Our catalogue customers, mostly technical colleges, test labs and small assembly shops, keep asking for a table robot that picks small parts off a tray, carries them across and presses or screws them in. I'd like us to make a SCARA arm for them, 300 a year, in the middle of the price range. We're machine builders with a small shop of our own. There's money for one expensive tool, not several, and two people will put the arms together with hand tools.

It needs 500 mm of reach, 150 mm of vertical stroke and 5 kg payload, gripper included. It should lift at 1 m/s, turn the gripper a full turn either way, press down with 100 N, and work at least 110° to each side of straight ahead. A part should come back to the same spot within 0.1 mm. Keep it under 30 kg and 850 mm tall, on no more than 300 × 250 mm of table. It bolts to our bench plate: four M10 on 150 × 190 mm and two 6 mm dowels. Our grippers clamp on a 20 mm round end, 30 mm long, with a flat, and want an 8-pole M12 socket and two 4 mm air lines nearby. The control cabinet is already chosen: four 200 V servo drives, 800 W in all, plus a 24 V supply.

It lives indoors in the dry, IP20. Beginners will program it, so it will get driven past its limits at full speed. That should cost a cheap part, not an arm. When somebody hits the stop button the gripper mustn't sink, and after a power cut the robot must know where it is without moving first. Customers do their own repairs, so covers have to come off without unplugging anything.

**Design reasoning**

**What the numbers ask for**

Three load cases matter: swinging 5 kg at 500 mm, pressing with 100 N at the tip, and a beginner's program running an axis past its limit. The payload alone is 5 × 0.5² = 1.25 kg m² about the shoulder. With the arms and their drives I estimate 2.8 kg m², and 0.7 about the elbow.

The first choice is where the lift goes. If the whole arm rides up a column, the lift motor carries both arms and the elbow drive, roughly 12 kg with the payload, and the column's guide takes all the overhang. If only a shaft at the tip moves, the lift sees about 7 kg, or 69 N. I put the lift at the tip and accept a tall head. All turning axes are vertical, so gravity can only move the lift, and only the lift needs a brake.

The links are 225 and 275 mm. Folded to 140°, the arm reaches in to 177 mm from its own axis.

**Shoulder and elbow**

A planetary gearbox with 5 arc minutes of play would let the tip wander 0.73 mm at full reach, against the 0.1 mm asked. I use strain wave reducers, 50:1, size 25 at the shoulder and size 20 at the elbow, each with its own crossed roller bearing that also carries the arm. A 400 W motor hangs inside the column and a 200 W motor stands in the outer arm above the elbow. Shoulder peak torque is 127 N m, so 127 / 2.8 gives 45 rad/s². The elbow's 73 N m on 0.7 gives about 100 rad/s². I rate the axes at 450 and 540°/s, which means 3,750 and 4,500 rpm at the motors.

The inner arm is a 72 × 55 mm channel with 5 mm skirts and a 6 mm deck. At the shoulder end of its pockets it sees about 55 N m. With a second moment of about 270,000 mm⁴ and 37 mm to the skirt's edge, that is some 8 MPa, against a fatigue strength of about 60 for A356-T6. Strength isn't the issue; the depth is there for stiffness.

**Lift and roll without a screw on the shaft**

One shaft with both a screw thread and spline grooves would be compact. But if the screw's nut is braked and somebody turns the gripper by hand, the shaft screws itself down. I separate the two. A ball screw lifts a carriage on a linear rail; the carriage holds the top of a plain spline shaft in bearings, and a rotary spline nut turns it. That costs a rail, a carriage and height, but roll and lift no longer affect each other.

The screw has a 16 mm lead and is driven 16:24 by belt. At 1 m/s it turns 3,750 rpm and the motor 5,625, under its 6,000. Driven directly, the 0.32 N m motor would push only 126 N before losses; the belt makes it 188 N, which I rate at 160. The brake holds the same 188 N against 69 N. Peak thrust is 475 N. Even if the spinning parts doubled the 7 kg, the 406 N left after the weight reaches 1 m/s in about 17 mm, if the motor keeps its peak torque up to that speed.

Roll takes two belts under the deck, 16:64 and 14:35 teeth, 10:1 in all, from a second 100 W motor: 0.32 × 10 is 3.2 N m, rated 3. The four motors add up to exactly 800 W.

**Letting it crash**

Shoulder, elbow and lift each have a stop just past the software limit, with something cheap in it. Roll has none: an overrun there winds up the gripper's own cable and air lines.

- Shoulder: a 12 mm steel pin in the arm meets a soft aluminium pad at 132°. Peak torque puts 127 / 0.0495 = 2.6 kN on the pad, or 33 MPa, which it survives, since it yields at about 100. A full-speed runaway with the elbow at rest is about 85 J and squashes it. An elbow swinging the same way adds to that; how much pad and pin must then take has to be worked out.
- Elbow: the outer arm's side meets a urethane ring at 144°. The ring stands on a steel post 105 mm from the elbow. A 9 mm rib inside the outer arm backs the place that is struck.
- Lift: two urethane bumpers at each end, 3 mm beyond the stroke. They meet the carriage about midway between ball nut and shaft, since a crash loads both. An empty shaft is the worst case: I estimate 40 N m of pitch on the rail block, whose static rating is 58.

**Castings, and where the one tool goes**

Milled from solid, the outer arm would start as a 396 × 106 × 73 mm billet of 8.3 kg, most of it turned to chips. At 300 a year, sand casting in A356 suits the base body, column and both arms: patterns are cheap, and only seats, joint faces and holes are machined. It asks for 1 to 1.5° of draft, cast walls of about 4.5 mm and up, and extra metal wherever a seat is cut. The outer arm is a tray with its deck 46 mm up: the roll motor and the lift stand on it, the roll belts run below, and a milled lid closes them in.

The expensive tool goes to the head's cover. In 1.5 mm aluminium sheet it would weigh 4.1 kg/m² against 3.2 for 3 mm ABS, and its stepped corners would need welding and dressing. Nearly everything else we make is turned, milled, or laser cut and bent: a 16 mm steel base plate, 6061 for the lift's structure, a stainless box for the connections.

**Getting eleven lines past two joints**

The motors fill the joints' centres, so the lines go round outside, in a 36 mm conduit looping from behind the column to the head's tail. Hollow joints would hide them, but would push both motors off their axes and add belts. The price is range: with the shoulder turned past 45°, folding the elbow to the same side is limited progressively, from 140° down to 105° at the shoulder's 130°. There the closest reach is 307 mm. Folding the other way stays free.

The cover has a slot open at the bottom, so it lifts off past the conduit. A fixed panel behind the slot carries the M12 socket, two air unions and a button that frees the lift brake. In the side box, the lid's wires have slack, so it can be laid aside with its socket connected. Every motor has a multi-turn absolute encoder, backed by four lithium cells in that box.

**Building it**

Base, column and shoulder motor go together first, then reducer, stop and inner arm. The head is built on the bench, all but its cover, and joined to the elbow from below with eight M6 screws. Box, harness and cover follow. A shoulder motor or a squashed pad means lifting the arm off; the elbow motor comes out with the head in place.

**Check against the brief**

- Reach 500 mm, stroke 150 mm: met.
- Payload 5 kg: the drives and the brake are sized for it. To be tested at full speed with the shaft right down, where the swinging load bends the shaft and tilts its spline nut. With the arm straight and both joints at full speed, 5 kg pulls 480 N at the tip, 250 mm below the nut's middle. Those 120 N m must first be checked against the nut's rating; if they exceed it, the controller must slow the arm when the shaft is down. The shoulder bearing's static tilting moment, about 66 N m, must still be confirmed with the reducer's supplier.
- Lift at 1 m/s: the gearing gives it, at 5,625 of the motor's 6,000 rpm. The torque left at that speed is to be confirmed with the motor's supplier.
- Full turn either way: met, ±360°.
- Pressing 100 N: met by the drive, 160 N rated.
- 110° to each side: met, 130°, with the folding limit above and, for a lowered gripper, the block barred round the side box.
- 0.1 mm return: to be tested.
- Under 30 kg: met by estimate, 20 to 23 kg; to be weighed.
- Height: met, 731 mm, or about 763 if the screw's brake adds as much as the motor's, 32 mm. Table space: met, 238 × 212 mm before plugs, but missed at about 346 × 277 mm with the 110 mm kept for plugs and cables. Do those count? If so, it needs short right-angle plugs.
- Bench plate, gripper end, 200 V and 800 W: met, except that the brief doesn't place the dowels. They're drawn 116 × 190 mm apart; is that right? The 24 V supply must give 1.3 A, plus the screw's brake: to be confirmed.
- Socket and air lines near the gripper: the right types, but missed on nearness. They sit at the head's tail, 349 mm behind the shaft. They must move to a fixed panel at the arm's front end; the lines' way past the lift, and a cover that still comes off with them plugged in, have to be worked out.
- IP20: to be tested.
- Cheap crashes: to be tested on shoulder, elbow and lift; an elbow runaway may also bend the post's M10 screw, and whether its thread in the arm holds must be worked out first. Missed on roll, where an overrun can tear the gripper's lines. A hard stop would have to let two full turns pass, and the head has no room for one. Instead the lines need couplings at the arm's end that pull apart first; their kind, and the pull at which they part, have to be worked out. Only the controller keeps the head off the conduit, and a lowered gripper off the side box when the arm is folded. For the gripper it bars a block: the box, 10 mm more on top, and 110 mm more outside its lid and behind its rear wall, for the plugs and their cables. To that it adds the length of the gripper with its part and, since roll swings them round, the farthest that either reaches from the shaft's axis. It runs no program before both are entered. The crash tests must include the head striking the conduit.
- No sinking on stop: missed if the lift's belt is broken. Otherwise the brake holds the load, but how far it sinks before the brake bites is to be tested. The stop circuit keeps the lift drive holding until then. The button has the drives stop their axes, which takes the shoulder, the slowest, 7.85 / 45 = 0.17 s at peak torque. With the elbow swinging the same way at its full 9.42 rad/s it takes longer, but less than 2.8 × (7.85 + 9.42) / 127 = 0.38 s. The brake loses its 24 V after 0.2 s and the drives' contactor opens after 0.5 s, which leaves the brake 0.3 s to bite. The brake sits on the motor, ahead of the belt, so a broken belt would let the shaft drop. The ball screw needs a brake of its own: 0.32 N m there holds 126 N against 69 N, but takes room in the head. Its mounting above the lift's pulley has to be worked out, and so has its wiring, since all 19 poles of the power socket are taken. This brake too is open while the drives are on, and a belt that breaks then still drops the shaft, so nobody may reach under the gripper until they are off.
- Position after a power cut: met while the cells last, some 5 years unpowered (4 × 2.4 Ah at 0.2 mA).
- Covers off with everything plugged in: met, though the gripper must be unclamped before the belt lid can slide off the shaft. Own repairs: to be tried with hand tools, a squashed pad first.
- One expensive tool: met. Hand-tool assembly: missed in one point, since dowels, clinch nuts, standoffs and the cover's sleeves need a small bench press. May the two assemblers have one? Price: not costed; that must be done before release.

Weak spots I know of: the conduit's free span has no guide and its path isn't worked out, which it must be for every pose before release. Some brackets, plates and lids are located only by their screws. Several screw heads sit close to a wall for the driver; each must be tried.

The model below doesn't have the screw's brake, the couplings in the gripper's lines or the socket's new place yet. All three hold up its release; the screw's brake and the socket also hold up the order for the cover's mould. The stop's two delays and the gripper's barred block aren't in it either; the cabinet must be shown to allow both.

design.py (build123d, millimetres) builds the pieces and their assembly, and ends with product, the parts list, where each made piece names the folder of its shop programs. Its other words: bodies: what moves as one, the first standing still; joins: how the copies of a body hold; joints: a tree, each at 0 in the pose drawn; stops: copies that meet at the end of a range; loops: pins that close a linkage; couples: gears, screws, belts and cables; cables: drawn only; order: each copy with the way it comes from, and how far; show: about six seconds of the product at work; stands: false if it is held, hung or bolted down; mounted: what a wall, door or bench holds; slack: loose by nature, but captive; along: threaded on before the wire is fixed; yearly: how many are made in a year; spec: the ratings, loads, sizes and flows of such a product; drives: what moves each axis; tools: tool points with their payload; unit: two parts of one bought reducer or screw. Part 1 of 4:

FILE: design.py
"""Four-axis table SCARA with an enclosed quill: 500 mm reach, 150 mm stroke, 5 kg payload."""
import math
from collections import namedtuple

from build123d import *


# ---------------------------------------------------------------- axes
INNER_LINK, OUTER_LINK = 225, 275
FRONT = -90                                  # the robot faces -y
J1_POSE, J2_POSE, LIFT_POSE = -17, 35, 100   # from the front, from straight, above the lower limit
J1_LIMIT, J2_LIMIT, ROLL_LIMIT, STROKE = 130, 140, 360, 150
# The controller keeps the head away from the conduit behind the base, whichever way that has swivelled: where J2 folds to the side
# that J1 has turned to, its limit falls evenly between these two pairs of J1 and J2. To the other side it stays whole
CONDUIT_ZONE = ((45, J2_LIMIT), (J1_LIMIT, 105))
REDUCTION, SCREW_LEAD = 50, 16

# ---------------------------------------------------------------- shop standards
LEAD_IN, EDGE_BREAK = 0.5, 0.3               # milled edges that a hand meets are broken so far
PILOT_PLAY, RING_PLAY, PRESS = 0.03, 0.08, 0.005   # off a spigot's diameter in an H7 bore; off the shoulder ring's; on a k5 journal
SET_PLAY = 0.3                               # round the spline and the ball nut, which are set to run with the rail before their screws are tightened
DRAFT, POCKET_DRAFT, CAST_FILLET = 1, 1.5, 3
PITCH = {3: 0.5, 4: 0.7, 5: 0.8, 6: 1, 8: 1.25, 10: 1.5, 12: 1.5}   # M12 is the fine thread of the grease plugs
TAP_DRILL = {3: 2.5, 4: 3.3, 5: 4.2, 6: 5, 8: 6.8, 10: 8.5, 12: 10.5}
THREAD_DEPTH = {3: 8, 4: 9, 5: 12, 8: 15, 10: 23}   # of blind holes, unless one is named
CLEAR = {3: 3.4, 4: 4.5, 5: 5.5, 6: 6.6, 8: 9, 10: 11}
HEAD_D = {3: 5.5, 4: 7, 5: 8.5, 6: 10, 8: 13, 10: 16}
COUNTERSINK_D = 6.8                          # ISO 10642 M3
REAM_STOCK, REAM_RUNOUT, POINT = 0.2, 1, math.tan(math.radians(20)) / 2
CUT = Mode.SUBTRACT
CENTRE = [(0, 0)]


def circle_of(count, pcd, start=0, x=0):
    turns = [math.radians(start + 360 * k / count) for k in range(count)]
    return [(x + pcd / 2 * math.cos(t), pcd / 2 * math.sin(t)) for t in turns]


def grid(xs, ys):
    return [(x, y) for x in xs for y in ys]


def corners(half_x, half_y, x=0, y=0):
    return grid((x - half_x, x + half_x), (y - half_y, y + half_y))


# ---------------------------------------------------------------- bought drives
Servo = namedtuple("Servo", "frame flange pilot pilot_h pcd screw shaft shaft_len body encoder encoder_h")
SERVO_400 = Servo(60, 7, 50, 3, 70, 5, 14, 30, 73, 46, 26)
SERVO_200 = SERVO_400._replace(body=54)
SERVO_100 = Servo(40, 5, 30, 2.5, 46, 4, 8, 25, 68, 36, 24)
BRAKE_H, PLUG_Y, PLUG_H, PLUG_NOSE = 32, 7, 10, 14
POWER_KEY, SIGNAL_KEY = (12, 8), (14, 6)     # the noses of the motor and the encoder plug: neither enters the other's socket
KEY_W, KEY_LEN, KEY_Z = 5, 12, 16.5          # DIN 6885 on the 14 mm shafts
SHAFT_FLAT, SHAFT_THREAD = 3.5, 6            # on the 8 mm shafts: the flats from the axis, and the depth of the M3 in the end
Reducer = namedtuple("Reducer", "flange body hub pilot cup depth height pcd count start out_pcd out_screw out_depth dowel_at out_dowel oring")
SIZE_25 = Reducer(107, 86, 66, 67, 62, 20, 36, 96, 10, 18, 42, 8, 12, 180, 54, 72)
SIZE_20 = Reducer(93, 72, 56, 56, 50, 16, 28, 82, 8, 22.5, 32, 6, 9, 0, 45, 62)
REDUCER_FLANGE, REDUCER_PILOT_H, MOTOR_GAP, HUB_SEAT = 10, 4, 24, 3
WAVE_HUB_TOP, OUT_ORING, OUT_ORING_CORD, OUT_GROOVE_DEPTH = 9, 18, 1.5, 1.15
ORING_CORD, GROOVE_W, GROOVE_DEPTH = 2, 2.5, 1.55
PILOT_SEAT = SERVO_400.pilot_h + GROOVE_DEPTH   # an O-ring on the motor's pilot keeps the grease in
DOWEL, DOWEL_DEPTH, OUT_DOWEL_DEPTH = 4, 7, 6.5
DOWEL_SLOT = 1                               # a dowel that only clocks a piece lies in a slot, so much longer than wide

GREASE_PLUG, GREASE_PLUG_H = 12, 10          # on each joint's axis: the way to the grease and to the wave generator's screw

# ---------------------------------------------------------------- hard stops, cushioned and replaceable
J1_OVERTRAVEL, J2_OVERTRAVEL, LIFT_OVERTRAVEL = 2, 4, 3   # degrees and mm from the controller's limits to the cushions
# J1: a pin in the inner arm meets a pad of soft aluminium, which bears the drive's 2.6 kN unharmed and is upset from 8 kN on.
STOP_RING, STOP_T, STOP_FOOT = (87, 111), 22, 6   # the steel segment's inside and outside diameter, and the heights of its anvil and its foot
STOP_SPAN, J1_STOPS = 61, (3, 4, 5, 6)       # degrees that the foot runs to each side, and the flange screws that hold it
STOP_PCD, STOP_PIN, STOP_PIN_HEAD, STOP_PIN_TIP, STOP_PIN_BOSS = 99, 12, (13.5, 2), 21, 24
PAD_D, PAD_LEN, PAD_R, PAD_Z = 10, 24, 48.5, 17   # each pad lies on a tangent of this radius, so high above the flange
PAD_NOSE = 10                                # its length ahead of the tangent's point
PAD_STUD, PAD_THREAD, PAD_RELIEF = 5, 6.5, (3, 1.2)   # its M4 stud, the depth of that thread in the anvil, and the stud's relief
PAD_ANGLE = 180 - J1_LIMIT - J1_OVERTRAVEL - math.degrees(math.asin((PAD_NOSE + STOP_PIN / 2) / (STOP_PCD / 2)))
BUFFER_D, BUFFER_BORE, BUFFER_H = 40, 16, 18   # J2: a urethane ring on a steel post on the inner arm meets the outer arm's side
BUFFER_POST, BUFFER_FOOT = 16.5, (24, 21)      # the ring is stretched onto the post, and lies on its foot
BUFFER_SPOT, BUFFER_BOSS = (26, 2), (24, 37)   # diameter and depth of the post's spot face, and of the boss under it
ZERO_PIN, ZERO_NOTCH = 3, 4                  # at a joint's zero a pin of this size lies in two notches of this height, one in the ring and one in the inner arm


def flange_holes(unit, turn=0):
    return circle_of(unit.count, unit.pcd, unit.start + turn)


def flange_dowel(unit, turn=0):
    return circle_of(1, unit.pcd, unit.dowel_at + turn)


def output_holes(unit, x=0):
    return circle_of(8, unit.out_pcd, 22.5, x)


def output_dowel(unit, x=0):
    return circle_of(1, unit.out_dowel, 180, x)


def motor_holes(servo):
    return circle_of(4, servo.pcd, 45)


# ---------------------------------------------------------------- base
PLATE_HALF, PLATE_FRONT, PLATE_REAR, PLATE_T, PLATE_R, PLATE_REAR_R = 85, -92, 118, 16, 10, 4
TABLE_HOLES = grid((-75, 75), (-82, 108))    # M10 table bolts
TABLE_DOWELS = [(-58, -82), (58, 108)]       # 6 H7
PLATE_WINDOW = [(-60, 60, -46, 71, 8), (-30, 30, -68, 93, 8)]   # hand hole to the J1 plugs: x, y, corner
PLATE_RELIEF = [(-76, 76, -71, 96, 11), (-48, 48, -86, 112, 11)]   # underneath, so that it stands on its rim and corners
BASE_HALF, BASE_FRONT, BASE_REAR, BASE_H, BASE_R = 68, -78, 101, 172, 20
BASE_WALL, BASE_ROOF, FOOT_IN, FOOT_DEPTHS, FOOT_H = 5, 12, 33, (28, 26), 24
BASE_SCREWS = grid((-52, 52), (-60, 85))
BASE_DOWELS, BASE_DOWEL, BASE_DOWEL_DEPTH, BASE_SCREW_GRIP = [(40, -62), (-40, 87)], 6, 8.5, 7.5
WINDOW_Y, WINDOW_Z, WINDOW_D, BOX_PAD = 6, 100, 40, 10   # cable way from the box
ROOF_SLOT = (-15, 15, 71, 91, 7)             # cable way to the rear housing
EARTH_Y, EARTH_Z = -57, 31                   # the screw low on the far wall, for a bonding strap from the table
COLUMN_H, COLLAR_D, WAIST_D = 109, 118, 104
COLUMN_STEPS = (18, 27, 90, 98)              # lower collar, waist from, waist to, upper collar
COLUMN_BORE, COLUMN_FLANGE, COLUMN_SPIGOT, COLUMN_SPIGOT_H, COLUMN_HOLE = 86, 10, 62, 4, 54
COLUMN_ROOM, COLUMN_ROOM_STEPS = 92, (20, 26, 80, 86)   # cored between the collars
COLUMN_SCREWS, COLUMN_DOWEL, COLUMN_THREAD = circle_of(6, 75), circle_of(1, 75, 30), 14
SHOULDER_RING_D, SHOULDER_RING_T, RING_BORE, RING_THREAD = 120, 13, 34, 11
SHOULDER_SPIGOT_H = MOTOR_GAP - SHOULDER_RING_T
Z_COLUMN = PLATE_T + BASE_H
Z_RING = Z_COLUMN + COLUMN_H
Z_J1 = Z_RING + SHOULDER_RING_T

# ---------------------------------------------------------------- brushed box: its own x is the robot's -y, its z the robot's -x
BOX_W, BOX_H, BOX_T, BOX_LID_T, BOX_POST, BOX_Y, BOX_Z = 136, 171, 1.2, 1.5, 80, 7, 102.5
BOX_DEPTH, BOX_SEAM = BOX_T + BOX_POST, 0.25
BOX_POSTS = corners(BOX_W / 2 - 7, BOX_H / 2 - 7)
PORT_AT, PORT_D, PORT_THREAD = (35, 21.5), 38, 32
BOX_WINDOW = (BOX_Y - WINDOW_Y, WINDOW_Z - BOX_Z)
SIGNAL_AT, SIGNAL_THREAD = (42, -45), 20                    # depth and height on the rear wall
TOOL_AT, TOOL_THREAD = (42, -5), 16                         # smaller than the signal socket, so the two cables can't be swapped
BOX_AIR, AIR_THREAD = grid((42,), (32, 56)), 12
# What the cabinet feeds has pins, sunk in its shell, and what gives power has holes. Every plug is locked: by a bayonet in the power inlet's mouth, or by its coupling thread
Socket = namedtuple("Socket", "flange panel nose proud mouth floor carrier contact rings")
POWER_INLET = Socket(PORT_D, PORT_THREAD, PORT_D, 2.5, 27, -9, 26, 1.6, ((12, 19), (6, 10), (1, 0)))
SIGNAL_INLET = Socket(26, SIGNAL_THREAD, 23, 14, 19, 3, 16, 1, ((11, 11.5), (5, 5.5)))                 # M23 x 1 outside
TOOL_INLET = Socket(20, TOOL_THREAD, 12, 13, 8.4, 5, 8.2, 0.8, ((7, 5.5), (1, 0)))                     # M12 x 1 outside, A-coded, IEC 61076-2-101
TOOL_OUTLET = TOOL_INLET._replace(nose=15, proud=10, mouth=12, floor=1.5)                              # its mate, M12 x 1 inside
SOCKET_FLANGE, SOCKET_BACK, SOCKET_TAIL, SOCKET_KEY, COUPLING = 2.5, 20, 6, 1.5, 7   # the cables' screens are banded on the shell's tail
PIN_LEN, EARTH_LEAD = 6.5, 1.5               # the earth pin, in the middle, meets first and parts last
BAYONET_D, BAYONET_W, BAYONET_Z, BAYONET_TURN = 29.5, 3, -6, 60
PORT_SEAL = (31, 1.5)                        # the seat for the power plug's gasket
BOARD_W, BOARD_H, BOARD_T, BOARD_AT, STANDOFF_H = 96, 54, 1.6, (0, -52), 8
BOARD_HOLES = corners(BOARD_W / 2 - 4, BOARD_H / 2 - 4)
HOLDER_AT, HOLDER_EARS, CELL_PITCH = (0, 52), grid((-38, 38), (0,)), 15.5
BOX_STANDOFFS = [(BOARD_AT[0] + x, BOARD_AT[1] + y) for x, y in BOARD_HOLES] + [(HOLDER_AT[0] + x, HOLDER_AT[1] + y) for x, y in HOLDER_EARS]
STANDOFF_D, CLINCH_D = 4.2, 5.4
EARTH_BAR_AT, EARTH_BAR, EARTH_BAR_GAP = (48, 0), (9, 38, 6), 2   # it lies on the base's bare pad, in a window of the box's floor
EARTH_WAYS, EARTH_FIXINGS = grid((0,), (-7, 0, 7)), grid((0,), (-15, 15))   # a clamp screw for each wire
BOX_EARTH = [(EARTH_BAR_AT[0] + x, EARTH_BAR_AT[1] + y) for x, y in EARTH_FIXINGS]
TERMINAL_T, TERMINAL_H, TERMINAL_REACH, TAG_REACH, TOOTHED_T = 0.8, 8, 7.5, 25, 0.5
LID_LOOP_AT, LID_LOOP_R, LID_LOOP_DEPTHS = (20, -48), 30, (60, 55)   # the spare length of the socket's and the tag's earth wire, behind the lid

# ---------------------------------------------------------------- rear housing
HOUSING_HALF, HOUSING_FRONT, HOUSING_REAR, HOUSING_H, HOUSING_T = 30, 53, 120, 107, 1.5
HOUSING_KNEE, HOUSING_SLOPE = 25, 40
HOUSING_SCREW_Y, HOUSING_SCREW_Z = 58, 48
STAND_T, STAND_Y, STAND_HALF, STAND_FOOT_Y, STAND_TOP_Y, STAND_SIDE = 2.5, 62.5, 28, 97, 116, 12   # the bracket inside
STAND_SCREWS, DRIVER_HOLE, BAR_SCREWS, BAR_T, BAR_H = grid((-21.5, 21.5), (75, 91)), 5, (-12, 12), 9, 12
BAR_HALF = HOUSING_HALF - HOUSING_T - 0.05
CONDUIT_D, CONDUIT_Y, FITTING_D, FITTING_H, FITTING_SEAT, FITTING_THREAD = 36, 91, 42, 27, 12, 32   # the fitting's hard sleeve ends below the inner arm's beam
CUFF_D, CUFF_TOP = 41, 38                    # its top is a rubber cuff, which eases the conduit's bend
CONDUIT_ROOT, CONDUIT_BORE, RIB_PITCH = 31.5, 28, 4.6
Sweep = namedtuple("Sweep", "rise radius angle run toward")    # a conduit's end: the straight above its fitting, its bend, the straight after it, and the way it leans
ARCH_SWEEP = Sweep(17, 73, 125, 0, 66)
FOOT_SWEEP = Sweep(21, 70, 55, 45, -33)      # it leans in round the shoulder, inside the circle that the head never enters
# Where the eleven lines lie in the conduit: the motor cables on one side, the encoder cables on the other, and earth, brake button, tool cable and tubes between them
BUNDLE, RELIEF_H = [circle_of(8, 18)[k] for k in (0, 4, 1, 5, 2, 6, 3, 7)] + circle_of(3, 5.2), 10   # and the insert that grips them
LINE_D = (5.5, 4.5, 5.5, 4.5, 6, 4.5, 3, 3, 4, 4, 4)           # J2, roll and lift power and signal, earth, brake button, tool cable, two air tubes

# ---------------------------------------------------------------- inner arm
JOINT_GAP = 1
Z_INNER = Z_J1 + JOINT_GAP
SHOULDER_D, SHOULDER_H, ELBOW_D, ELBOW_BOTTOM, ELBOW_TOP, BOSS_EDGE = 121, 69, 105, 8, 76, 2
BEAM_HALF, BEAM_BOTTOM, BEAM_TOP, BEAM_WALL, BEAM_BLEND = 36, 13, 68, 5, 5
BUFFER_X = INNER_LINK - 105                  # the outer arm's side meets the ring J2_OVERTRAVEL past its limit
BEAM_POCKETS = ((62, BUFFER_X - 3), (BUFFER_X + 3, 172))
SHOULDER_ROOM, ELBOW_ROOM = 112, 96          # round the reducers
SHOULDER_SEAT = SIZE_25.height - JOINT_GAP
ELBOW_SEAT = ELBOW_TOP + JOINT_GAP - SIZE_20.height
SHOULDER_WEB, ELBOW_WEB, SHOULDER_SPOT, ELBOW_SPOT = 10, 12, 60, 48
SHOULDER_CAP, ELBOW_CAP, CAP_T, CAP_PLAY, CAP_RIM = 114, 96, 3, 0.4, 9
CAP_LEDGE, CAP_BOSS = 2, 12                  # the caps lie on a ledge and four bosses
Z_J2 = Z_INNER + ELBOW_TOP + JOINT_GAP
ELBOW_RING_D, ELBOW_RING_T = 104, 10
ELBOW_SPIGOT_H = MOTOR_GAP - ELBOW_RING_T - PILOT_SEAT

# ---------------------------------------------------------------- outer arm: x from the elbow, z from its underside
Z_ARM = Z_J2 + ELBOW_RING_T
ARM_HALF, ARM_TAIL, ARM_NOSE, ARM_H, NOSE_R, TAIL_R, ARM_BOSS_D = 42, -80, 316, 60, 14, 6, 106
TAIL_FOOT, TAIL_TOP, ARM_BLEND = -42, 55, 20
ARM_WALL, CROSS_WALL, FRONT_WALL = 5.5, (35, 48), 298
MOTOR_FLOOR, ARM_THREAD = MOTOR_GAP - ELBOW_RING_T, 11.5
DECK_THREAD, ARM_EARTH = 13, grid((-38,), (0,))
DECK, DECK_UNDER, SKIM = 46, 38, 2                           # machined faces, and what they are cut below the cast skin
ELBOW_PAD, DECK_PAD = (-44, 33, 33, 6.5), (26, 297.5, 33.5, 6.5)   # x from, x to, half width, corner
UPRIGHT_HEADS = 40.5                                         # the upright's screws are sunk clear of the idler's pulley
BELT_ROOM_HALF, BELT_ROOM_END, QUILL_ROOM_HALF, LID_BOSS = 36.5, 236, 32, 10
# Where the elbow's buffer strikes, a rib of the belt room's full depth ties both skirts to each other, to the deck and, by a spine, to the cross wall
STRIKE_X = (INNER_LINK - BUFFER_X) * math.cos(math.radians(180 - J2_LIMIT - J2_OVERTRAVEL))
STRIKE_RIB, STRIKE_APEX, STRIKE_SPINE = 9, 67, 7             # its thickness along the arm, where it passes behind the roll motor's pulley, and the spine's width
LIP_HALF, LIP_FRONT, LIP_H, LIP_SCREWS, LIP_SCREW_Z = 28, 303.8, 13, (-20, 20), 66.5   # behind the cover's nose
LID_T, LID_HALF, LID_TAIL, LID_NOSE, LID_R, LID_RING_GAP = 4, 40.5, 38, 314.5, 12.5, 107
LID_EDGE = 2
BELLY_HALF, BELLY_H, BELLY_TAIL, BELLY_R = 25, 7, 56, 12
BELLY_POCKET = (60, 240, 21, 8, 8)                           # x from, x to, half width, depth, corner
LID_SIDE_SCREWS = grid((62, 205), (-35, 35))
LID_SCREWS = LID_SIDE_SCREWS + grid((304,), (-31, 31))
COLLAR_OD, COLLAR_SPIGOT, COLLAR_SPIGOT_H, COLLAR_BORE, COLLAR_PCD, COLLAR_CBORE = 54, 34, 2, 21, 43, 3.2
WIPER_D, WIPER_H, WIPER_CASE, WIPER_PRESS = 28, 5, 0.8, 0.08

# ---------------------------------------------------------------- cover: x from the elbow, z from the seam, corner radius
COVER_WALL, COVER_DRAFT, COVER_EDGE = 3, 0.6, 6
COVER_PROFILE = [(ARM_TAIL, 0, 0), (-78, 160, 20), (-18, 178.5, 220), (92, 178.5, 12), (98, 273, 11), (262, 273, 8), (273, 232, 5), (304.5, 232, 8), (307, 0, 0)]
COVER_SCREW_X, COVER_SCREW_Z, CONDUIT_X = 49, (13, 144), -50
COVER_GAP = 0.04                                  # between the cover and the bracket's sides
LIMITER_D, LIMITER_LEN, LIMITER_FLANGE, LIMITER_PRESS = 7, 3.2, (8.5, 0.6), 0.06   # longer than the wall is thick, so each screw clamps metal on metal
COVER_SLOT, SHUT_OFF = 62, 3                      # open down the rear wall, so that the cover lifts off past the conduit: its width at the seam, and its edges' lean
BRACKET_T, BRACKET_X, BRACKET_TOP, BRACKET_TAIL, BRACKET_HALF = 1.5, 35.5, 182, -73, 32
BRACKET_WINDOW, BRACKET_SCREWS, BRACKET_POSTS, BRACKET_POST = (46, 104, 170), grid((45,), (-20, 20)), grid((-38,), (-26, 26)), 120
PANEL_X, PANEL_HALF, PANEL_POST, PANEL_FOOT_X, PANEL_NOTCH = -74, COVER_SLOT / 2 + 1, 45, -32, (-65, 19)   # the tail panel behind the slot
PANEL_SOCKET, PANEL_AIR, PANEL_BUTTON, BUTTON_THREAD = (0, 84), grid((-11, 11), (110,)), (0, 134), 12   # across, and above the arm's underside
Z_PANEL = MOTOR_FLOOR + PANEL_POST

# ---------------------------------------------------------------- belts (3GT and 5GT)
Belt = namedtuple("Belt", "pitch length width small large")
ROLL_BELT_1, ROLL_BELT_2, LIFT_BELT = Belt(3, 246, 9, 16, 64), Belt(5, 390, 15, 14, 35), Belt(3, 225, 9, 16, 24)
# The grooves take the teeth of Gates 3GT and 5GT belts: a round root, flared flanks, and tips rounded to the belt's root fillets
GT = {3: dict(cord=0.38, root=0.9, tip=0.3, depth=1.15, back=1.25, face=10), 5: dict(cord=0.57, root=1.5, tip=0.55, depth=1.95, back=1.9, face=15)}
GT_FLARE = 12


def tip_d(pitch, teeth):
    return round(pitch * teeth / math.pi - 2 * GT[pitch]["cord"], 2)


def centres(belt):
    free = belt.length - belt.pitch * (belt.small + belt.large) / 2
    step = belt.pitch * (belt.large - belt.small) / math.pi
    return round((free + math.sqrt(free ** 2 - 2 * step ** 2)) / 4, 1)


# ---------------------------------------------------------------- roll drive
IDLER_X = OUTER_LINK - centres(ROLL_BELT_2)
ROLL_MOTOR_X = IDLER_X - centres(ROLL_BELT_1)
MOTOR_PLATE_L, MOTOR_PLATE_W, MOTOR_PLATE_T, MOTOR_PLATE_SLOTS, SLOT_TRAVEL = 44, 64, 5, (13, 26), 4
ROLL_WINDOW, IDLER_WINDOW = 24, 36
HUB_H, MOTOR_HUB_D, LIFT_HUB_D, PULLEY_FLANGE_T = 8, 19, 26, 1.5
PULLEY_CAP_SPIGOT = 2                                        # the motor pulleys' second flange is a cap on the shaft's end, which comes off for the belt
BEARINGS = {"6000": (10, 15.1, 26, 8), "7000": (10, 15.1, 26, 8), "608": (8, 12.5, 22, 7), "7903": (17, 21.2, 30, 7)}   # bore, inner ring, outside, width
PROUD = 0.25                                                 # each pair of bearings stands out of its seat, so that the retainer clamps it
SEAT_D, STACK, SEAT_SHOULDER_D = 26, 16, 22                  # two 6000 or two 7000 bearings
SEAT_DEPTH = STACK - PROUD
IDLER_SPACER, SPACER_PLAY = 24, 0.1                          # between the idler's two bearings, against the overhung belts
IDLER_STACK = STACK + IDLER_SPACER
RETAINER_T, RETAINER_HOLES, QUILL_RETAINER_HOLES, RETAINER_EDGE = 3, 12, 16, 5
HOUSING_FLANGE, HOUSING_BOSS_D, HOUSING_BOSS_H, HOUSING_SLOTS = (36, 62, 7.5), 31, 10.5, (10, 25)
TOWER_HALF, TOWER_H = RETAINER_HOLES + RETAINER_EDGE, HOUSING_FLANGE[2] + IDLER_SPACER
Z_IDLER, Z_IDLER_TOP = 3.5, DECK + TOWER_H
Z_ROLL_TEETH = DECK + MOTOR_PLATE_T - SERVO_100.shaft_len - PULLEY_CAP_SPIGOT
IDLER_FLANGE_D, IDLER_FLANGE_T, IDLER_HUB_D, IDLER_LEN = 63, 2, 14.5, Z_IDLER_TOP + PROUD - IDLER_STACK - Z_IDLER
IDLER_SHAFT_D, IDLER_HEAD_D, IDLER_HEAD_H, IDLER_THREAD, IDLER_RELIEF = 10, 15, 2.5, 10, (8.6, 2)
IDLER_CAP_D, IDLER_CAP_T, IDLER_CAP_RECESS = 26, 2, 1.5      # the small pulley's lower flange, which comes off for the belt
IDLER_KEY, IDLER_KEY_LEN, IDLER_KEY_Z, IDLER_KEY_SEAT, IDLER_KEYWAY = 3, 16, 20, 3.2, 6.4
# rotary ball spline, THK LTR20A
SPLINE_FLANGE_D, SPLINE_FLANGE_T, SPLINE_D, SPLINE_H, SPLINE_PCD = 72, 6, 56, 15, 64
SPLINE_NUT_D, SPLINE_TAIL_D, SPLINE_NUT_LEN, SPLINE_NUT_HEAD, SPLINE_NUT_PCD = 43.5, 35, 63, 12, 36
Z_SPLINE_SEAT, SPLINE_ROOM_D = 30, SPLINE_FLANGE_D + 1
Z_SPLINE_NUT = Z_SPLINE_SEAT - SPLINE_FLANGE_T - SPLINE_NUT_HEAD
Z_QUILL_PULLEY, QUILL_FLANGE_D, QUILL_RECESS_D, QUILL_PULLEY_RECESS = 1, 59, 45.5, 5.5
QUILL_PULLEY_H = PULLEY_FLANGE_T + GT[5]["face"]
QUILL_PULLEY_PILOT = Z_QUILL_PULLEY + QUILL_PULLEY_H - Z_SPLINE_NUT

# ---------------------------------------------------------------- lift drive
SCREW_X, SCREW_D, NUT_D, NUT_LEN, NUT_FLANGE, NUT_PCD = 224, 16, 28, 45, (48, 40, 10), 38
NUT_DRIVER = 7                               # the nut's screws are tightened through the top plate, once the screw hangs in its bearings
LIFT_MOTOR_X = SCREW_X - centres(LIFT_BELT)
BUMPER_X, BUMPER_Y, ANVIL_W = 248, 22, 10
BUMPERS, BUMPER_D, BUMPER_H, BACK_H = grid((BUMPER_X,), (-BUMPER_Y, BUMPER_Y)), 12, 17, 42   # two at each end; they can be crushed by 7.5 before metal meets
UPRIGHT_X, UPRIGHT_WEB, UPRIGHT_DEPTH, UPRIGHT_HALF, UPRIGHT_RIB = 165, 11, 23, 28, 10
UPRIGHT_H = STROKE + BACK_H + 2 * (LIFT_OVERTRAVEL + BUMPER_H)
UPRIGHT_SCREWS, UPRIGHT_DOWELS = grid((5, 18), (-23, 23)), grid((5,), (-12, 12))
RAIL_W, RAIL_H, RAIL_LEN, RAIL_SEAT, RAIL_PITCH, RAIL_PLAY = 15, 10, 230, 1, 40, 0.05   # MGN15
RAIL_HOLES = [(k - 2.5) * RAIL_PITCH for k in range(6)]
BLOCK_W, BLOCK_TOP, BLOCK_LEN, BLOCK_THREAD, BLOCK_HOLES = 32, 16, 58.8, 4, corners(12.5, 12.5)
RAIL_X = UPRIGHT_X + UPRIGHT_WEB - RAIL_SEAT
CARRIAGE_BACK, CARRIAGE_LIP, BLOCK_PLAY = RAIL_X + BLOCK_TOP - OUTER_LINK, 2, 0.3
BLOCK_SEAT = (-BLOCK_W / 2, BLOCK_W / 2 + BLOCK_PLAY)   # the first lip is pushed against the block's datum side, and squares the carriage; the second only guides it on
CARRIAGE_NOSE, CARRIAGE_HALF, CARRIAGE_T, CARRIAGE_R, BACK_T = 21, 28, 18, 8, 8.5
CARRIAGE_BORE = SPLINE_TAIL_D + 2            # the spline's nut enters it in an overrun
QUILL_SEAT_D, QUILL_STACK, QUILL_SHOULDER_D = 30, 14, 27   # two 7903 bearings
QUILL_SEAT_DEPTH = QUILL_STACK - PROUD
QUILL_HOUSING_H, QUILL_HOUSING_SPIGOT, QUILL_HOUSING_THREAD = 14, 2, 10
FOOT_FLOAT = 0.5                             # under the 608, which only steadies the screw
Z_CARRIAGE = DECK + BUMPER_H + BACK_H / 2 + LIFT_OVERTRAVEL + LIFT_POSE
Z_TOP = DECK + UPRIGHT_H
TOP_PLATE, TOP_T, TOP_WINDOW, TOP_CBORE = (111, BUMPER_X + BUMPER_D / 2, 32, 6), 18, (23, 21, 5), 6
TOP_SLOT_H, TOP_SLOT_RELIEF = 8, 7           # the height of the dowel's slot, and the bore above it, which clears the cutter's shank
Z_TOP_FACE = Z_TOP + TOP_T
Z_LIFT_TEETH = Z_TOP_FACE + SERVO_100.shaft_len + PULLEY_CAP_SPIGOT - GT[3]["face"]
QUILL_D, QUILL_BORE, QUILL_TIP, QUILL_PLAIN, QUILL_GROOVE = 20, 10, -107, 30, (10.4, 1.5)
QUILL_FLAT, QUILL_FLAT_Z, QUILL_CONE = 1, (5, 25), 4   # the tool's clamp bears on the flat, which is also the roll's zero; its cone-point screw sits in the cone
QUILL_SHOULDER = Z_CARRIAGE + CARRIAGE_T / 2 + QUILL_HOUSING_H - QUILL_SEAT_DEPTH - QUILL_TIP
LOCK_NUT_HEX, LOCK_NUT_NOSE = 5, 3
QUILL_NUT_NOSE = RETAINER_T + 2              # the quill's nut is wider than the retainer's bore, so its hexagon turns above the plate
LOCK_NUT_H, QUILL_NUT_H = LOCK_NUT_NOSE + LOCK_NUT_HEX, QUILL_NUT_NOSE + LOCK_NUT_HEX
QUILL_LEN = QUILL_SHOULDER + QUILL_SEAT_DEPTH + QUILL_NUT_H + 2


# ================================================================ features, used inside BuildPart
def turned(profile, at=CENTRE, mode=Mode.ADD):
    """Revolves an outline of (diameter, z) about z, at each place."""
    outline = Face(Wire.make_polygon([(d / 2, 0, z) for d, z in profile]))
    with Locations(*at):
        add(Solid.revolve(outline, 360, Axis.Z), mode=mode)


def disc(d, z0, z1, at=CENTRE, mode=Mode.ADD):
    turned([(0, z0), (d, z0), (d, z1), (0, z1)], at, mode)


def hole(d, z0, z1, at=CENTRE):
    disc(d, z0, z1, at, CUT)


def seat(d, mouth, floor, at=CENTRE):
    """A bore with a lead-in chamfer at its mouth."""
    way = math.copysign(1, floor - mouth)
    turned([(0, mouth), (d + 2 * LEAD_IN, mouth), (d, mouth + way * LEAD_IN), (d, floor), (0, floor)], at, CUT)


def blind(d, drill, runout, mouth, depth, at):
    way, end = math.copysign(1, depth), mouth + depth
    turned([(0, mouth), (d, mouth), (d, end), (drill, end), (drill, end + way * runout), (0, end + way * (runout + POINT * drill))], at, CUT)


def tapped(m, mouth, depth, at):
    """A blind thread, drilled two pitches deeper; the sign of depth is its way along z."""
    blind(m, TAP_DRILL[m], 2 * PITCH[m], mouth, depth, at)


def reamed(d, mouth, depth, at):
    blind(d, d - REAM_STOCK, REAM_RUNOUT, mouth, depth, at)


def countersunk(top, bottom, at):
    way = math.copysign(1, bottom - top)
    turned([(0, top), (COUNTERSINK_D, top), (CLEAR[3], top + way * (COUNTERSINK_D - CLEAR[3]) / 2), (CLEAR[3], bottom), (0, bottom)], at, CUT)


def block(x0, x1, y0, y1, z0, z1, r=0, mode=Mode.ADD, draft=0, plane=Plane.XY):
    """A rectangle, with corner radius r, drawn at z0 and extruded to z1; draft narrows it on the way."""
    with BuildSketch(plane.offset(z0)) as sketch:
        with Locations(((x0 + x1) / 2, (y0 + y1) / 2)):
            RectangleRounded(x1 - x0, y1 - y0, r) if r else Rectangle(x1 - x0, y1 - y0)
    extrude(sketch.sketch, amount=z1 - z0, taper=draft, mode=mode)


def pad(sizes, z0, z1):
    """A milled pocket, centred across the arm."""
    x0, x1, half, r = sizes
    block(x0, x1, -half, half, z0, z1, r, CUT)


def prism(points, z0, z1, plane=Plane.XY, mode=Mode.ADD):
    with BuildSketch(plane.offset(z0)) as sketch:
        Polygon(*points, align=None)
    extrude(sketch.sketch, amount=z1 - z0, dir=plane.z_dir, mode=mode)


def hexagon(flats, z0, z1, mode=Mode.ADD):
    prism(circle_of(6, flats / math.cos(math.pi / 6)), z0, z1, mode=mode)


def slots(width, travel, z0, z1, at):
    with BuildSketch(Plane.XY.offset(z0)) as sketch:
        with Locations(*at):
            SlotCenterToCenter(travel, width)
    extrude(sketch.sketch, amount=z1 - z0, mode=CUT)


def slot_plan(d, at, toward, z=0):
    """The slot for a dowel that only clocks a piece: it points toward what centres that piece."""
    with BuildSketch(Plane.XY.offset(z), mode=Mode.PRIVATE) as sketch:
        with Locations(at):
            SlotCenterToCenter(DOWEL_SLOT, d + PILOT_PLAY, rotation=math.degrees(math.atan2(toward[1] - at[1], toward[0] - at[0])))
    return sketch.sketch


def dowel_slot(d, z0, z1, at, toward=(0, 0)):
    extrude(slot_plan(d, at, toward, z0), amount=z1 - z0, dir=(0, 0, 1), mode=CUT)


def zero_notch(rim_d, angle, z0, z1, x=0):
    """Half a hole for the zero pin, in a rim about (x, 0)."""
    with BuildSketch(Plane.XY.offset(z0)) as sketch:
        with Locations(*circle_of(1, rim_d + ZERO_PIN - 1, angle, x)):
            SlotCenterToCenter(ZERO_PIN, ZERO_PIN, rotation=angle)
    extrude(sketch.sketch, amount=z1 - z0, dir=(0, 0, 1), mode=CUT)


def narrowing(height, degrees=DRAFT):
    return abs(height) * math.tan(math.radians(degrees))


def cast_pocket(x0, x1, y0, y1, mouth, floor, r, draft=POCKET_DRAFT):
    """The sand that forms a pocket: drafted, with a fillet round its floor."""
    with BuildPart() as sand:
        block(x0, x1, y0, y1, mouth, floor, r, draft=draft)
        fillet(sand.edges().group_by(Axis.Z)[-1 if floor > mouth else 0], CAST_FILLET)
    return sand.part


def cast_bay(outline, stock, floor, r):
    """The sand of a pocket with this outline at z = 0."""
    with BuildPart() as sand:
        with BuildSketch(Plane.XY.offset(-stock)) as plan:
            Polygon(*outline, align=None)
            fillet(plan.vertices(), r)
            if stock:
                offset(amount=narrowing(stock, POCKET_DRAFT))
        extrude(amount=floor + stock, dir=(0, 0, 1), taper=POCKET_DRAFT)
        fillet(sand.edges().group_by(Axis.Z)[-1], CAST_FILLET)
    return sand.part


def cast_cup(d, mouth, floor, x=0):
    with BuildPart() as sand:
        turned([(0, mouth), (d, mouth), (d - 2 * narrowing(floor - mouth, POCKET_DRAFT), floor), (0, floor)], [(x, 0)])
        fillet(sand.edges().group_by(Axis.Z)[-1 if floor > mouth else 0], CAST_FILLET)
    return sand.part


def cast_bosses(d, top, root, at, mode):
    """Drafted bosses, d across at their top."""
    turned([(0, top), (d, top), (d + 2 * narrowing(root - top, POCKET_DRAFT), root), (0, root)], at, mode)


def groove_centres(pitch, teeth):
    """The centres of a groove's root, on +x, and of the tip's radius to its left, which touches the flank and the rim."""
    form, rim, out = GT[pitch], tip_d(pitch, teeth) / 2, Vector(1, 0).rotate(Axis.Z, GT_FLARE)
    root = Vector(rim - form["depth"] + form["root"], 0)
    beside = root + out.rotate(Axis.Z, 90) * (form["root"] + form["tip"])
    along = beside.dot(out)
    return root, beside + out * (math.sqrt(along ** 2 + (rim - form["tip"]) ** 2 - beside.length ** 2) - along)


def belt_grooves(pitch, teeth, z0):
    """The grooves of a GT pulley."""
    form, rim, (root, tip) = GT[pitch], tip_d(pitch, teeth) / 2, groove_centres(pitch, teeth)
    across = Vector(0, 1).rotate(Axis.Z, GT_FLARE)
    floor, foot, shoulder, crest = Vector(rim - form["depth"], 0), root + across * form["root"], tip - across * form["tip"], tip.normalized() * rim
    with BuildSketch(mode=Mode.PRIVATE) as groove:
        with BuildLine():
            RadiusArc(floor, foot, form["root"])
            Line(foot, shoulder)
            RadiusArc(shoulder, crest, -form["tip"])
            Polyline(crest, (rim + 1, crest.Y), (rim + 1, 0))
            mirror(about=Plane.XZ)
        make_face()
    with BuildSketch(Plane.XY.offset(z0)) as sketch:
        with PolarLocations(0, teeth):
            add(groove.sketch)
    extrude(sketch.sketch, amount=form["face"], dir=(0, 0, 1), mode=CUT)


Bend = namedtuple("Bend", "start end angle")   # where the bend leaves the flat; the flange lies to the left, and a positive angle folds it up


def bend_axis(bend, t):
    start, along = Vector(*bend.start), (Vector(*bend.end) - Vector(*bend.start)).normalized()
    return Axis(start + Vector(0, 0, 2 * t if bend.angle > 0 else -t), along)


def flange_plane(bend, t):
    """The flange's underside: x along the bend from its start, y outward from the bend's end."""
    axis = bend_axis(bend, t)
    flat = Plane(origin=Vector(*bend.start), x_dir=axis.direction, z_dir=(0, 0, 1))
    turn = Location(axis.position) * Location((0, 0, 0), axis.direction, bend.angle) * Location(-axis.position)
    return Plane(turn * flat.location)


def bend_length(bend):
    return math.dist(bend.start, bend.end)


def flange(bend, t, length=0, outline=None):
    """A bend of inner radius t, and the flange beyond it."""
    (x0, y0), (x1, y1), axis = bend.start, bend.end, bend_axis(bend, t)
    edge = Face(Wire.make_polygon([(x0, y0, 0), (x1, y1, 0), (x1, y1, t), (x0, y0, t)]))
    add(Solid.revolve(edge, abs(bend.angle), axis if bend.angle > 0 else Axis(axis.position, -axis.direction)))
    prism(outline or [(0, 0), (bend_length(bend), 0), (bend_length(bend), length), (0, length)], 0, t, flange_plane(bend, t))


# ================================================================ base
def plate_blank(t):
    with BuildSketch() as plan:
        with Locations((0, (PLATE_FRONT + PLATE_REAR) / 2)):
            Rectangle(2 * PLATE_HALF, PLATE_REAR - PLATE_FRONT)
        fillet(plan.vertices().group_by(Axis.Y)[0], PLATE_R)
        fillet(plan.vertices().group_by(Axis.Y)[-1], PLATE_REAR_R)
    extrude(plan.sketch, amount=t)
    for *sides, r in PLATE_WINDOW:
        block(*sides, 0, t, r, CUT)


def make_base_plate():
    with BuildPart() as part:
        plate_blank(PLATE_T)
        for *sides, r in PLATE_RELIEF:
            block(*sides, 0, PLATE_T - BASE_SCREW_GRIP, r, CUT)
        hole(CLEAR[10], 0, PLATE_T, TABLE_HOLES)
        hole(BASE_DOWEL, 0, PLATE_T, TABLE_DOWELS + BASE_DOWELS[:1])
        dowel_slot(BASE_DOWEL, 0, PLATE_T, BASE_DOWELS[1], toward=BASE_DOWELS[0])
        hole(CLEAR[8], 0, PLATE_T, BASE_SCREWS)
    return part.part


def base_skin(stock=0):
    """The base's drafted outside, with a pad that stands upright for the box."""
    grow = narrowing(stock)
    with BuildPart() as skin:
        block(-BASE_HALF - grow, BASE_HALF + grow, BASE_FRONT - grow, BASE_REAR + grow, -stock, BASE_H + stock, BASE_R + grow, draft=DRAFT)
        lean = narrowing(BASE_H + 2 * stock) if stock else 0
        side = BOX_W / 2 - 1
        rim = [(BOX_Y - side - grow, -stock), (BOX_Y + side + grow, -stock), (BOX_Y + side - narrowing(BASE_H + stock), BASE_H + stock),
               (BOX_Y - side + narrowing(BASE_H + stock), BASE_H + stock)]
        prism(rim, -BASE_HALF - stock - lean, -BASE_HALF + BOX_PAD, Plane.YZ)
        if stock:
            prism([(-BASE_HALF - stock - lean, -stock), (-BASE_HALF - stock, BASE_H + stock), (-BASE_HALF - stock - lean, BASE_H + stock)], -BASE_REAR, BASE_REAR,
                  Plane.XZ, CUT)
    return skin.part


def base_room(below=0):
    """The cored room, with four feet for the plate's screws."""
    half, front, rear = BASE_HALF - BASE_WALL, BASE_FRONT + BASE_WALL, BASE_REAR - BASE_WALL
    grow = narrowing(below)
    with BuildPart() as room:
        add(cast_pocket(-half - grow, half + grow, front - grow, rear + grow, -below, BASE_H - BASE_ROOF, BASE_R - BASE_WALL + grow, DRAFT))
        for x0, x1 in ((-BASE_HALF - 9, -FOOT_IN), (FOOT_IN, BASE_HALF + 9)):
            for y0, y1 in ((BASE_FRONT - 9, BASE_FRONT + FOOT_DEPTHS[0]), (BASE_REAR - FOOT_DEPTHS[1], BASE_REAR + 9)):
                add(cast_pocket(x0, x1, y0, y1, -below, FOOT_H, 8, 0), mode=CUT)
    return room.part


BOX_FACE = Plane(origin=(-BASE_HALF, BOX_Y, BOX_Z - PLATE_T), x_dir=(0, -1, 0), z_dir=(-1, 0, 0))
EARTH_FACE = Plane(origin=(BASE_HALF - narrowing(EARTH_Z), EARTH_Y, EARTH_Z), x_dir=(0, 1, 0), z_dir=(1, 0, narrowing(1)))


def make_base_body():
    x0, x1, y0, y1, r = ROOF_SLOT
    roof = BASE_H - BASE_ROOF
    with BuildPart() as part:
        add(base_skin())
        add(base_room(), mode=CUT)
        tapped(8, 0, THREAD_DEPTH[8], BASE_SCREWS)
        reamed(BASE_DOWEL, 0, BASE_DOWEL_DEPTH, BASE_DOWELS)
        seat(COLUMN_SPIGOT, BASE_H, roof)
        hole(6, roof, BASE_H, COLUMN_SCREWS)
        reamed(DOWEL, BASE_H, -DOWEL_DEPTH, COLUMN_DOWEL)
        block(x0, x1, y0, y1, roof - CAST_FILLET, BASE_H, r, CUT)
        tapped(4, BASE_H, -THREAD_DEPTH[4], STAND_SCREWS)
        with Locations(BOX_FACE):
            seat(WINDOW_D, 0, -BOX_PAD, [BOX_WINDOW])
            tapped(4, 0, -THREAD_DEPTH[4], BOX_POSTS)
            hole(4, 0, -BOX_PAD, BOX_EARTH)
        with Locations(EARTH_FACE):
            hole(4, 1, -BASE_WALL - 0.5)
    return part.part


def necked(end_d, middle_d, steps, stock=0):
    """An outline that slopes from end_d to middle_d and back; with stock, its slopes run on so far."""
    low, start, end, high = steps
    on = 2 * stock / abs(end_d - middle_d)
    d = end_d + on * (end_d - middle_d)
    return [(d, low - on * (start - low)), (middle_d, start), (middle_d, end), (d, high + on * (high - end))]


def make_column():
    spigot, foot = COLUMN_SPIGOT - PILOT_PLAY, -COLUMN_SPIGOT_H
    with BuildPart() as part:
        turned([(COLUMN_HOLE, foot), (spigot - 2 * LEAD_IN, foot), (spigot, foot + LEAD_IN), (spigot, 0), (COLLAR_D, 0), *necked(COLLAR_D, WAIST_D, COLUMN_STEPS),
                (COLLAR_D, COLUMN_H), (COLUMN_HOLE, COLUMN_H)])
        turned([(0, COLUMN_ROOM_STEPS[0]), *necked(COLUMN_BORE, COLUMN_ROOM, COLUMN_ROOM_STEPS), (0, COLUMN_ROOM_STEPS[-1])], mode=CUT)
        seat(COLUMN_BORE, COLUMN_H, COLUMN_FLANGE)
        hole(CLEAR[6], 0, COLUMN_FLANGE, COLUMN_SCREWS)
        hole(DOWEL, 0, COLUMN_FLANGE, COLUMN_DOWEL)
        tapped(5, COLUMN_H, -COLUMN_THREAD, flange_holes(SIZE_25, FRONT))
        reamed(DOWEL, COLUMN_H, -DOWEL_DEPTH, flange_dowel(SIZE_25, FRONT))
    return part.part


def oring_groove(unit):
    """Inside and outside diameter of the groove under a reducer's flange."""
    return unit.oring - 0.2, unit.oring - 0.2 + 2 * GROOVE_W


def adapter_ring(unit, d, t, spigot, spigot_h, turn):
    """The ring between a servo and its reducer, which lies on z = 0."""
    foot, (inside, outside) = -t - spigot_h, oring_groove(unit)
    turned([(RING_BORE, foot), (spigot - 2 * LEAD_IN, foot), (spigot, foot + LEAD_IN), (spigot, -t), (d - 2 * LEAD_IN, -t), (d, LEAD_IN - t), (d, -LEAD_IN),
            (d - 2 * LEAD_IN, 0), (RING_BORE, 0)])
    seat(unit.pilot, 0, -REDUCER_PILOT_H - 0.5)
    turned([(inside, 0), (outside, 0), (outside, -GROOVE_DEPTH), (inside, -GROOVE_DEPTH)], mode=CUT)
    hole(CLEAR[5], -t, 0, flange_holes(unit, turn))
    dowel_slot(DOWEL, -t, 0, *flange_dowel(unit, turn))
    zero_notch(d, FRONT, -ZERO_NOTCH, 0)

def make_shoulder_ring():
    with BuildPart() as part:
        adapter_ring(SIZE_25, SHOULDER_RING_D, SHOULDER_RING_T, COLUMN_BORE - RING_PLAY, SHOULDER_SPIGOT_H, FRONT)
        seat(SERVO_400.pilot, -MOTOR_GAP, -MOTOR_GAP + PILOT_SEAT)
        tapped(5, -MOTOR_GAP, RING_THREAD, motor_holes(SERVO_400))
    return part.part


def make_elbow_ring():
    with BuildPart() as part:
        adapter_ring(SIZE_20, ELBOW_RING_D, ELBOW_RING_T, SERVO_200.pilot - PILOT_PLAY, ELBOW_SPIGOT_H, 0)
    return part.part


def stop_holes(unit, stops):
    return [flange_holes(unit)[k] for k in stops]


PAD_SIDES = [(side, Rot(0, 0, 180 + side * PAD_ANGLE)) for side in (-1, 1)]
PAD_SEATS = [Plane(turn * Plane(origin=(PAD_R, side * (PAD_NOSE - PAD_LEN), PAD_Z), x_dir=(1, 0, 0), z_dir=(0, side, 0)).location) for side, turn in PAD_SIDES]


def make_shoulder_stop():
    """A segment, doweled and screwed to the reducer's flange; its anvil has a flat end for each pad."""
    inside, outside = STOP_RING
    with BuildPart() as part:
        turned([(inside, 0), (outside, 0), (outside, STOP_T), (inside, STOP_T)])
        prism(CENTRE + [circle_of(1, 2 * outside, 180 + k * STOP_SPAN)[0] for k in (-1, 0, 1)], 0, STOP_T, mode=Mode.INTERSECT)
        for side, turn in PAD_SIDES:
            block(0, outside, *sorted((side * (PAD_NOSE - PAD_LEN), side * outside)), STOP_FOOT, STOP_T, mode=CUT, plane=Plane(turn))
        hole(CLEAR[5], 0, STOP_FOOT, stop_holes(SIZE_25, J1_STOPS))
        hole(DOWEL, 0, STOP_T, flange_dowel(SIZE_25))
        with Locations(*PAD_SEATS):
            tapped(4, 0, -PAD_THREAD, CENTRE)
    return part.part


def make_stop_pad():
    """The slug that an overrun of J1 upsets; its stud is screwed into the anvil."""
    relief_d, relief = PAD_RELIEF
    with BuildPart() as part:
        turned([(0, -PAD_STUD), (4 - 2 * LEAD_IN, -PAD_STUD), (4, LEAD_IN - PAD_STUD), (4, -relief), (relief_d, -relief), (relief_d, 0), (PAD_D, 0), (PAD_D, PAD_LEN), (0, PAD_LEN)])
    return part.part


STOP_PIN_TOP = SHOULDER_H - CAP_T - 0.2


def make_stop_pin():
    """z is the inner arm's. It hangs by its head under the cap; the M5 in the head is for drawing it."""
    d, (head_d, head_h) = STOP_PIN - PILOT_PLAY, STOP_PIN_HEAD
    with BuildPart() as part:
        turned([(0, STOP_PIN_TIP), (d - 2 * LEAD_IN, STOP_PIN_TIP), (d, STOP_PIN_TIP + LEAD_IN), (d, STOP_PIN_TOP - head_h), (head_d, STOP_PIN_TOP - head_h),
                (head_d, STOP_PIN_TOP), (0, STOP_PIN_TOP)])
        tapped(5, STOP_PIN_TOP, -THREAD_DEPTH[5], CENTRE)
    return part.part


def make_elbow_stop():
    """The post that carries the elbow's buffer ring."""
    d, h = BUFFER_FOOT
    with BuildPart() as part:
        turned([(CLEAR[10], 0), (d, 0), (d, h), (BUFFER_POST, h), (BUFFER_POST, h + BUFFER_H - LEAD_IN), (BUFFER_POST - 2 * LEAD_IN, h + BUFFER_H),
                (CLEAR[10], h + BUFFER_H)])
    return part.part


# ================================================================ brushed box
BOX_X, BOX_UP = BOX_W / 2 - 2 * BOX_T, BOX_H / 2 - 2 * BOX_T
BOX_BENDS = [Bend((-BOX_X, BOX_UP), (BOX_X, BOX_UP), 90), Bend((BOX_X, -BOX_UP), (-BOX_X, -BOX_UP), 90),
             Bend((BOX_X, BOX_UP), (BOX_X, -BOX_UP), 90), Bend((-BOX_X, -BOX_UP), (-BOX_X, BOX_UP), 90)]
BOX_REAR = Plane(origin=(-BOX_W / 2, 0, 0), x_dir=(0, 0, 1), z_dir=(-1, 0, 0))


def make_box():
    wall = BOX_DEPTH - 2 * BOX_T
    with BuildPart() as part:
        block(-BOX_X, BOX_X, -BOX_UP, BOX_UP, 0, BOX_T)
        for bend, lap in zip(BOX_BENDS, (BOX_T - BOX_SEAM, BOX_T - BOX_SEAM, 2 * BOX_T, 2 * BOX_T)):
            far = bend_length(bend) + lap
            flange(bend, BOX_T, outline=[(0, 0), (bend_length(bend), 0), (far, BOX_T), (far, wall), (-lap, wall), (-lap, BOX_T)])
        hole(WINDOW_D + 4, 0, BOX_T, [BOX_WINDOW])
        with BuildSketch():
            with Locations(EARTH_BAR_AT):
                RectangleRounded(EARTH_BAR[0] + 2 * EARTH_BAR_GAP, EARTH_BAR[1] + 2 * EARTH_BAR_GAP, EARTH_BAR_GAP)
        extrude(amount=BOX_T, mode=CUT)
        hole(CLEAR[4], 0, BOX_T, BOX_POSTS)
        hole(STANDOFF_D, 0, BOX_T, BOX_STANDOFFS)
        with Locations(BOX_REAR):
            hole(SIGNAL_THREAD + 0.4, 0, -BOX_T, [SIGNAL_AT])
            hole(TOOL_THREAD + 0.4, 0, -BOX_T, [TOOL_AT])
            hole(AIR_THREAD + 0.4, 0, -BOX_T, BOX_AIR)
    return part.part


def make_box_lid():
    with BuildPart() as part:
        block(-BOX_W / 2, BOX_W / 2, -BOX_H / 2, BOX_H / 2, 0, BOX_LID_T, 1)
        hole(CLEAR[4], 0, BOX_LID_T, BOX_POSTS)
        hole(PORT_THREAD + 0.4, 0, BOX_LID_T, [PORT_AT])
    return part.part


def make_encoder_board():
    with BuildPart() as part:
        block(-BOARD_W / 2, BOARD_W / 2, -BOARD_H / 2, BOARD_H / 2, 0, BOARD_T, 2)
        hole(3.2, 0, BOARD_T, BOARD_HOLES)
    return part.part


# ================================================================ rear housing: its sheets' own x is the robot's -x, their y is up
STAND_X, STAND_LOW, STAND_HIGH = STAND_HALF - 2 * STAND_T, 2 * STAND_T, HOUSING_H - 2 * STAND_T
STAND_BENDS = [Bend((STAND_X, STAND_HIGH), (STAND_X, STAND_LOW), 90), Bend((-STAND_X, STAND_LOW), (-STAND_X, STAND_HIGH), 90),
               Bend((STAND_X, STAND_LOW), (-STAND_X, STAND_LOW), 90), Bend((-STAND_X, STAND_HIGH), (STAND_X, STAND_HIGH), 90)]
STAND_PLAN = Plane(origin=(0, 0, -STAND_Y), x_dir=(-1, 0, 0), z_dir=(0, 1, 0))   # the robot's x and y, on the base's roof


def make_conduit_bracket():
    """A channel with a closed foot and a shelf for the fitting."""
    t, (x0, x1, y0, y1, r), width = STAND_T, ROOF_SLOT, 2 * STAND_X
    with BuildPart() as part:
        block(-STAND_X, STAND_X, STAND_LOW, STAND_HIGH, 0, t)
        for bend in STAND_BENDS[:2]:
            flange(bend, t, STAND_SIDE)
        for bend, end in zip(STAND_BENDS[2:], (STAND_FOOT_Y, STAND_TOP_Y)):
            reach = end - STAND_Y - 2 * t
            flange(bend, t, outline=[(0, 0), (width, 0), (width + 2 * t, t), (width + 2 * t, reach), (-2 * t, reach), (-2 * t, t)])
        hole(CLEAR[4], 0, t, grid(BAR_SCREWS, (HOUSING_SCREW_Z,)))
        block(x0 - 1, x1 + 1, y0 + 1.5, y1 + 1, 0, t, r, CUT, plane=STAND_PLAN)
        with Locations(STAND_PLAN):
            hole(CLEAR[4], 0, t, STAND_SCREWS)
            hole(DRIVER_HOLE, HOUSING_H - t, HOUSING_H, STAND_SCREWS)
            hole(FITTING_THREAD + 0.4, HOUSING_H - t, HOUSING_H, [(0, CONDUIT_Y)])
    return part.part


def make_housing_bar():
    with BuildPart() as part:
        block(-BAR_HALF, BAR_HALF, -BAR_H / 2, BAR_H / 2, -BAR_T, 0)
        hole(4, -BAR_T, 0, grid(BAR_SCREWS, (0,)))
        for side in (-1, 1):
            with Locations(Plane.YZ):
                tapped(3, side * BAR_HALF, -side * THREAD_DEPTH[3], [(0, HOUSING_SCREW_Y - STAND_Y)])
    return part.part


HOUSING_X, HOUSING_FOLD = HOUSING_HALF - 2 * HOUSING_T, HOUSING_KNEE + 1
HOUSING_BENDS = [Bend((HOUSING_X, HOUSING_FOLD), (-HOUSING_X, HOUSING_FOLD), -HOUSING_SLOPE),
                 Bend((-HOUSING_X, HOUSING_FOLD), (-HOUSING_X, HOUSING_H), -90), Bend((HOUSING_X, HOUSING_H), (HOUSING_X, HOUSING_FOLD), -90)]


def make_rear_housing():
    """Its own z = 0 is the inside of the rear wall."""
    reach, tall, slope = HOUSING_REAR - HOUSING_FRONT - 2 * HOUSING_T, HOUSING_H - HOUSING_FOLD, math.radians(HOUSING_SLOPE)
    drop = HOUSING_FOLD - 0.3
    side = [(0, 0), (tall, 0), (tall, reach), (-drop, reach), (-drop, (drop - 1) * math.tan(slope) - 2 * HOUSING_T + 1), (-5, 2)]
    with BuildPart() as part:
        block(-HOUSING_X, HOUSING_X, HOUSING_FOLD, HOUSING_H, 0, HOUSING_T)
        flange(HOUSING_BENDS[0], HOUSING_T, (HOUSING_FOLD - 3) / math.cos(slope))
        flange(HOUSING_BENDS[1], HOUSING_T, outline=side)
        flange(HOUSING_BENDS[2], HOUSING_T, outline=[(tall - x, y) for x, y in reversed(side)])
        with Locations(Plane.YZ):
            hole(CLEAR[3], -HOUSING_HALF, HOUSING_HALF, [(HOUSING_SCREW_Z, HOUSING_SCREW_Y - HOUSING_REAR + HOUSING_T)])
    return part.part


# ================================================================ inner arm
def cap_holes(d, x=0):
    return circle_of(4, d - CAP_RIM, 45, x)


def cap_cup(cap_d, mouth, floor, x=0):
    """The sand under a cap, which leaves a boss for each of its screws."""
    with BuildPart() as sand:
        add(cast_cup(cap_d - 2 * CAP_LEDGE, mouth, floor, x))
        cast_bosses(CAP_BOSS, mouth, floor, cap_holes(cap_d, x), CUT)
    return sand.part


STOP_PIN_AT = circle_of(1, STOP_PCD)


def shoulder_cup(stock=0):
    mouth, floor = SHOULDER_H + stock, SHOULDER_SEAT + SHOULDER_WEB + SKIM
    with BuildPart() as sand:
        add(cap_cup(SHOULDER_CAP, mouth, floor))
        with BuildPart(mode=CUT):
            block(STOP_PCD / 2 - STOP_PIN_BOSS / 2, SHOULDER_D, -STOP_PIN_BOSS / 2, STOP_PIN_BOSS / 2, floor, mouth, STOP_PIN_BOSS / 2 - 2, draft=POCKET_DRAFT)
    return sand.part
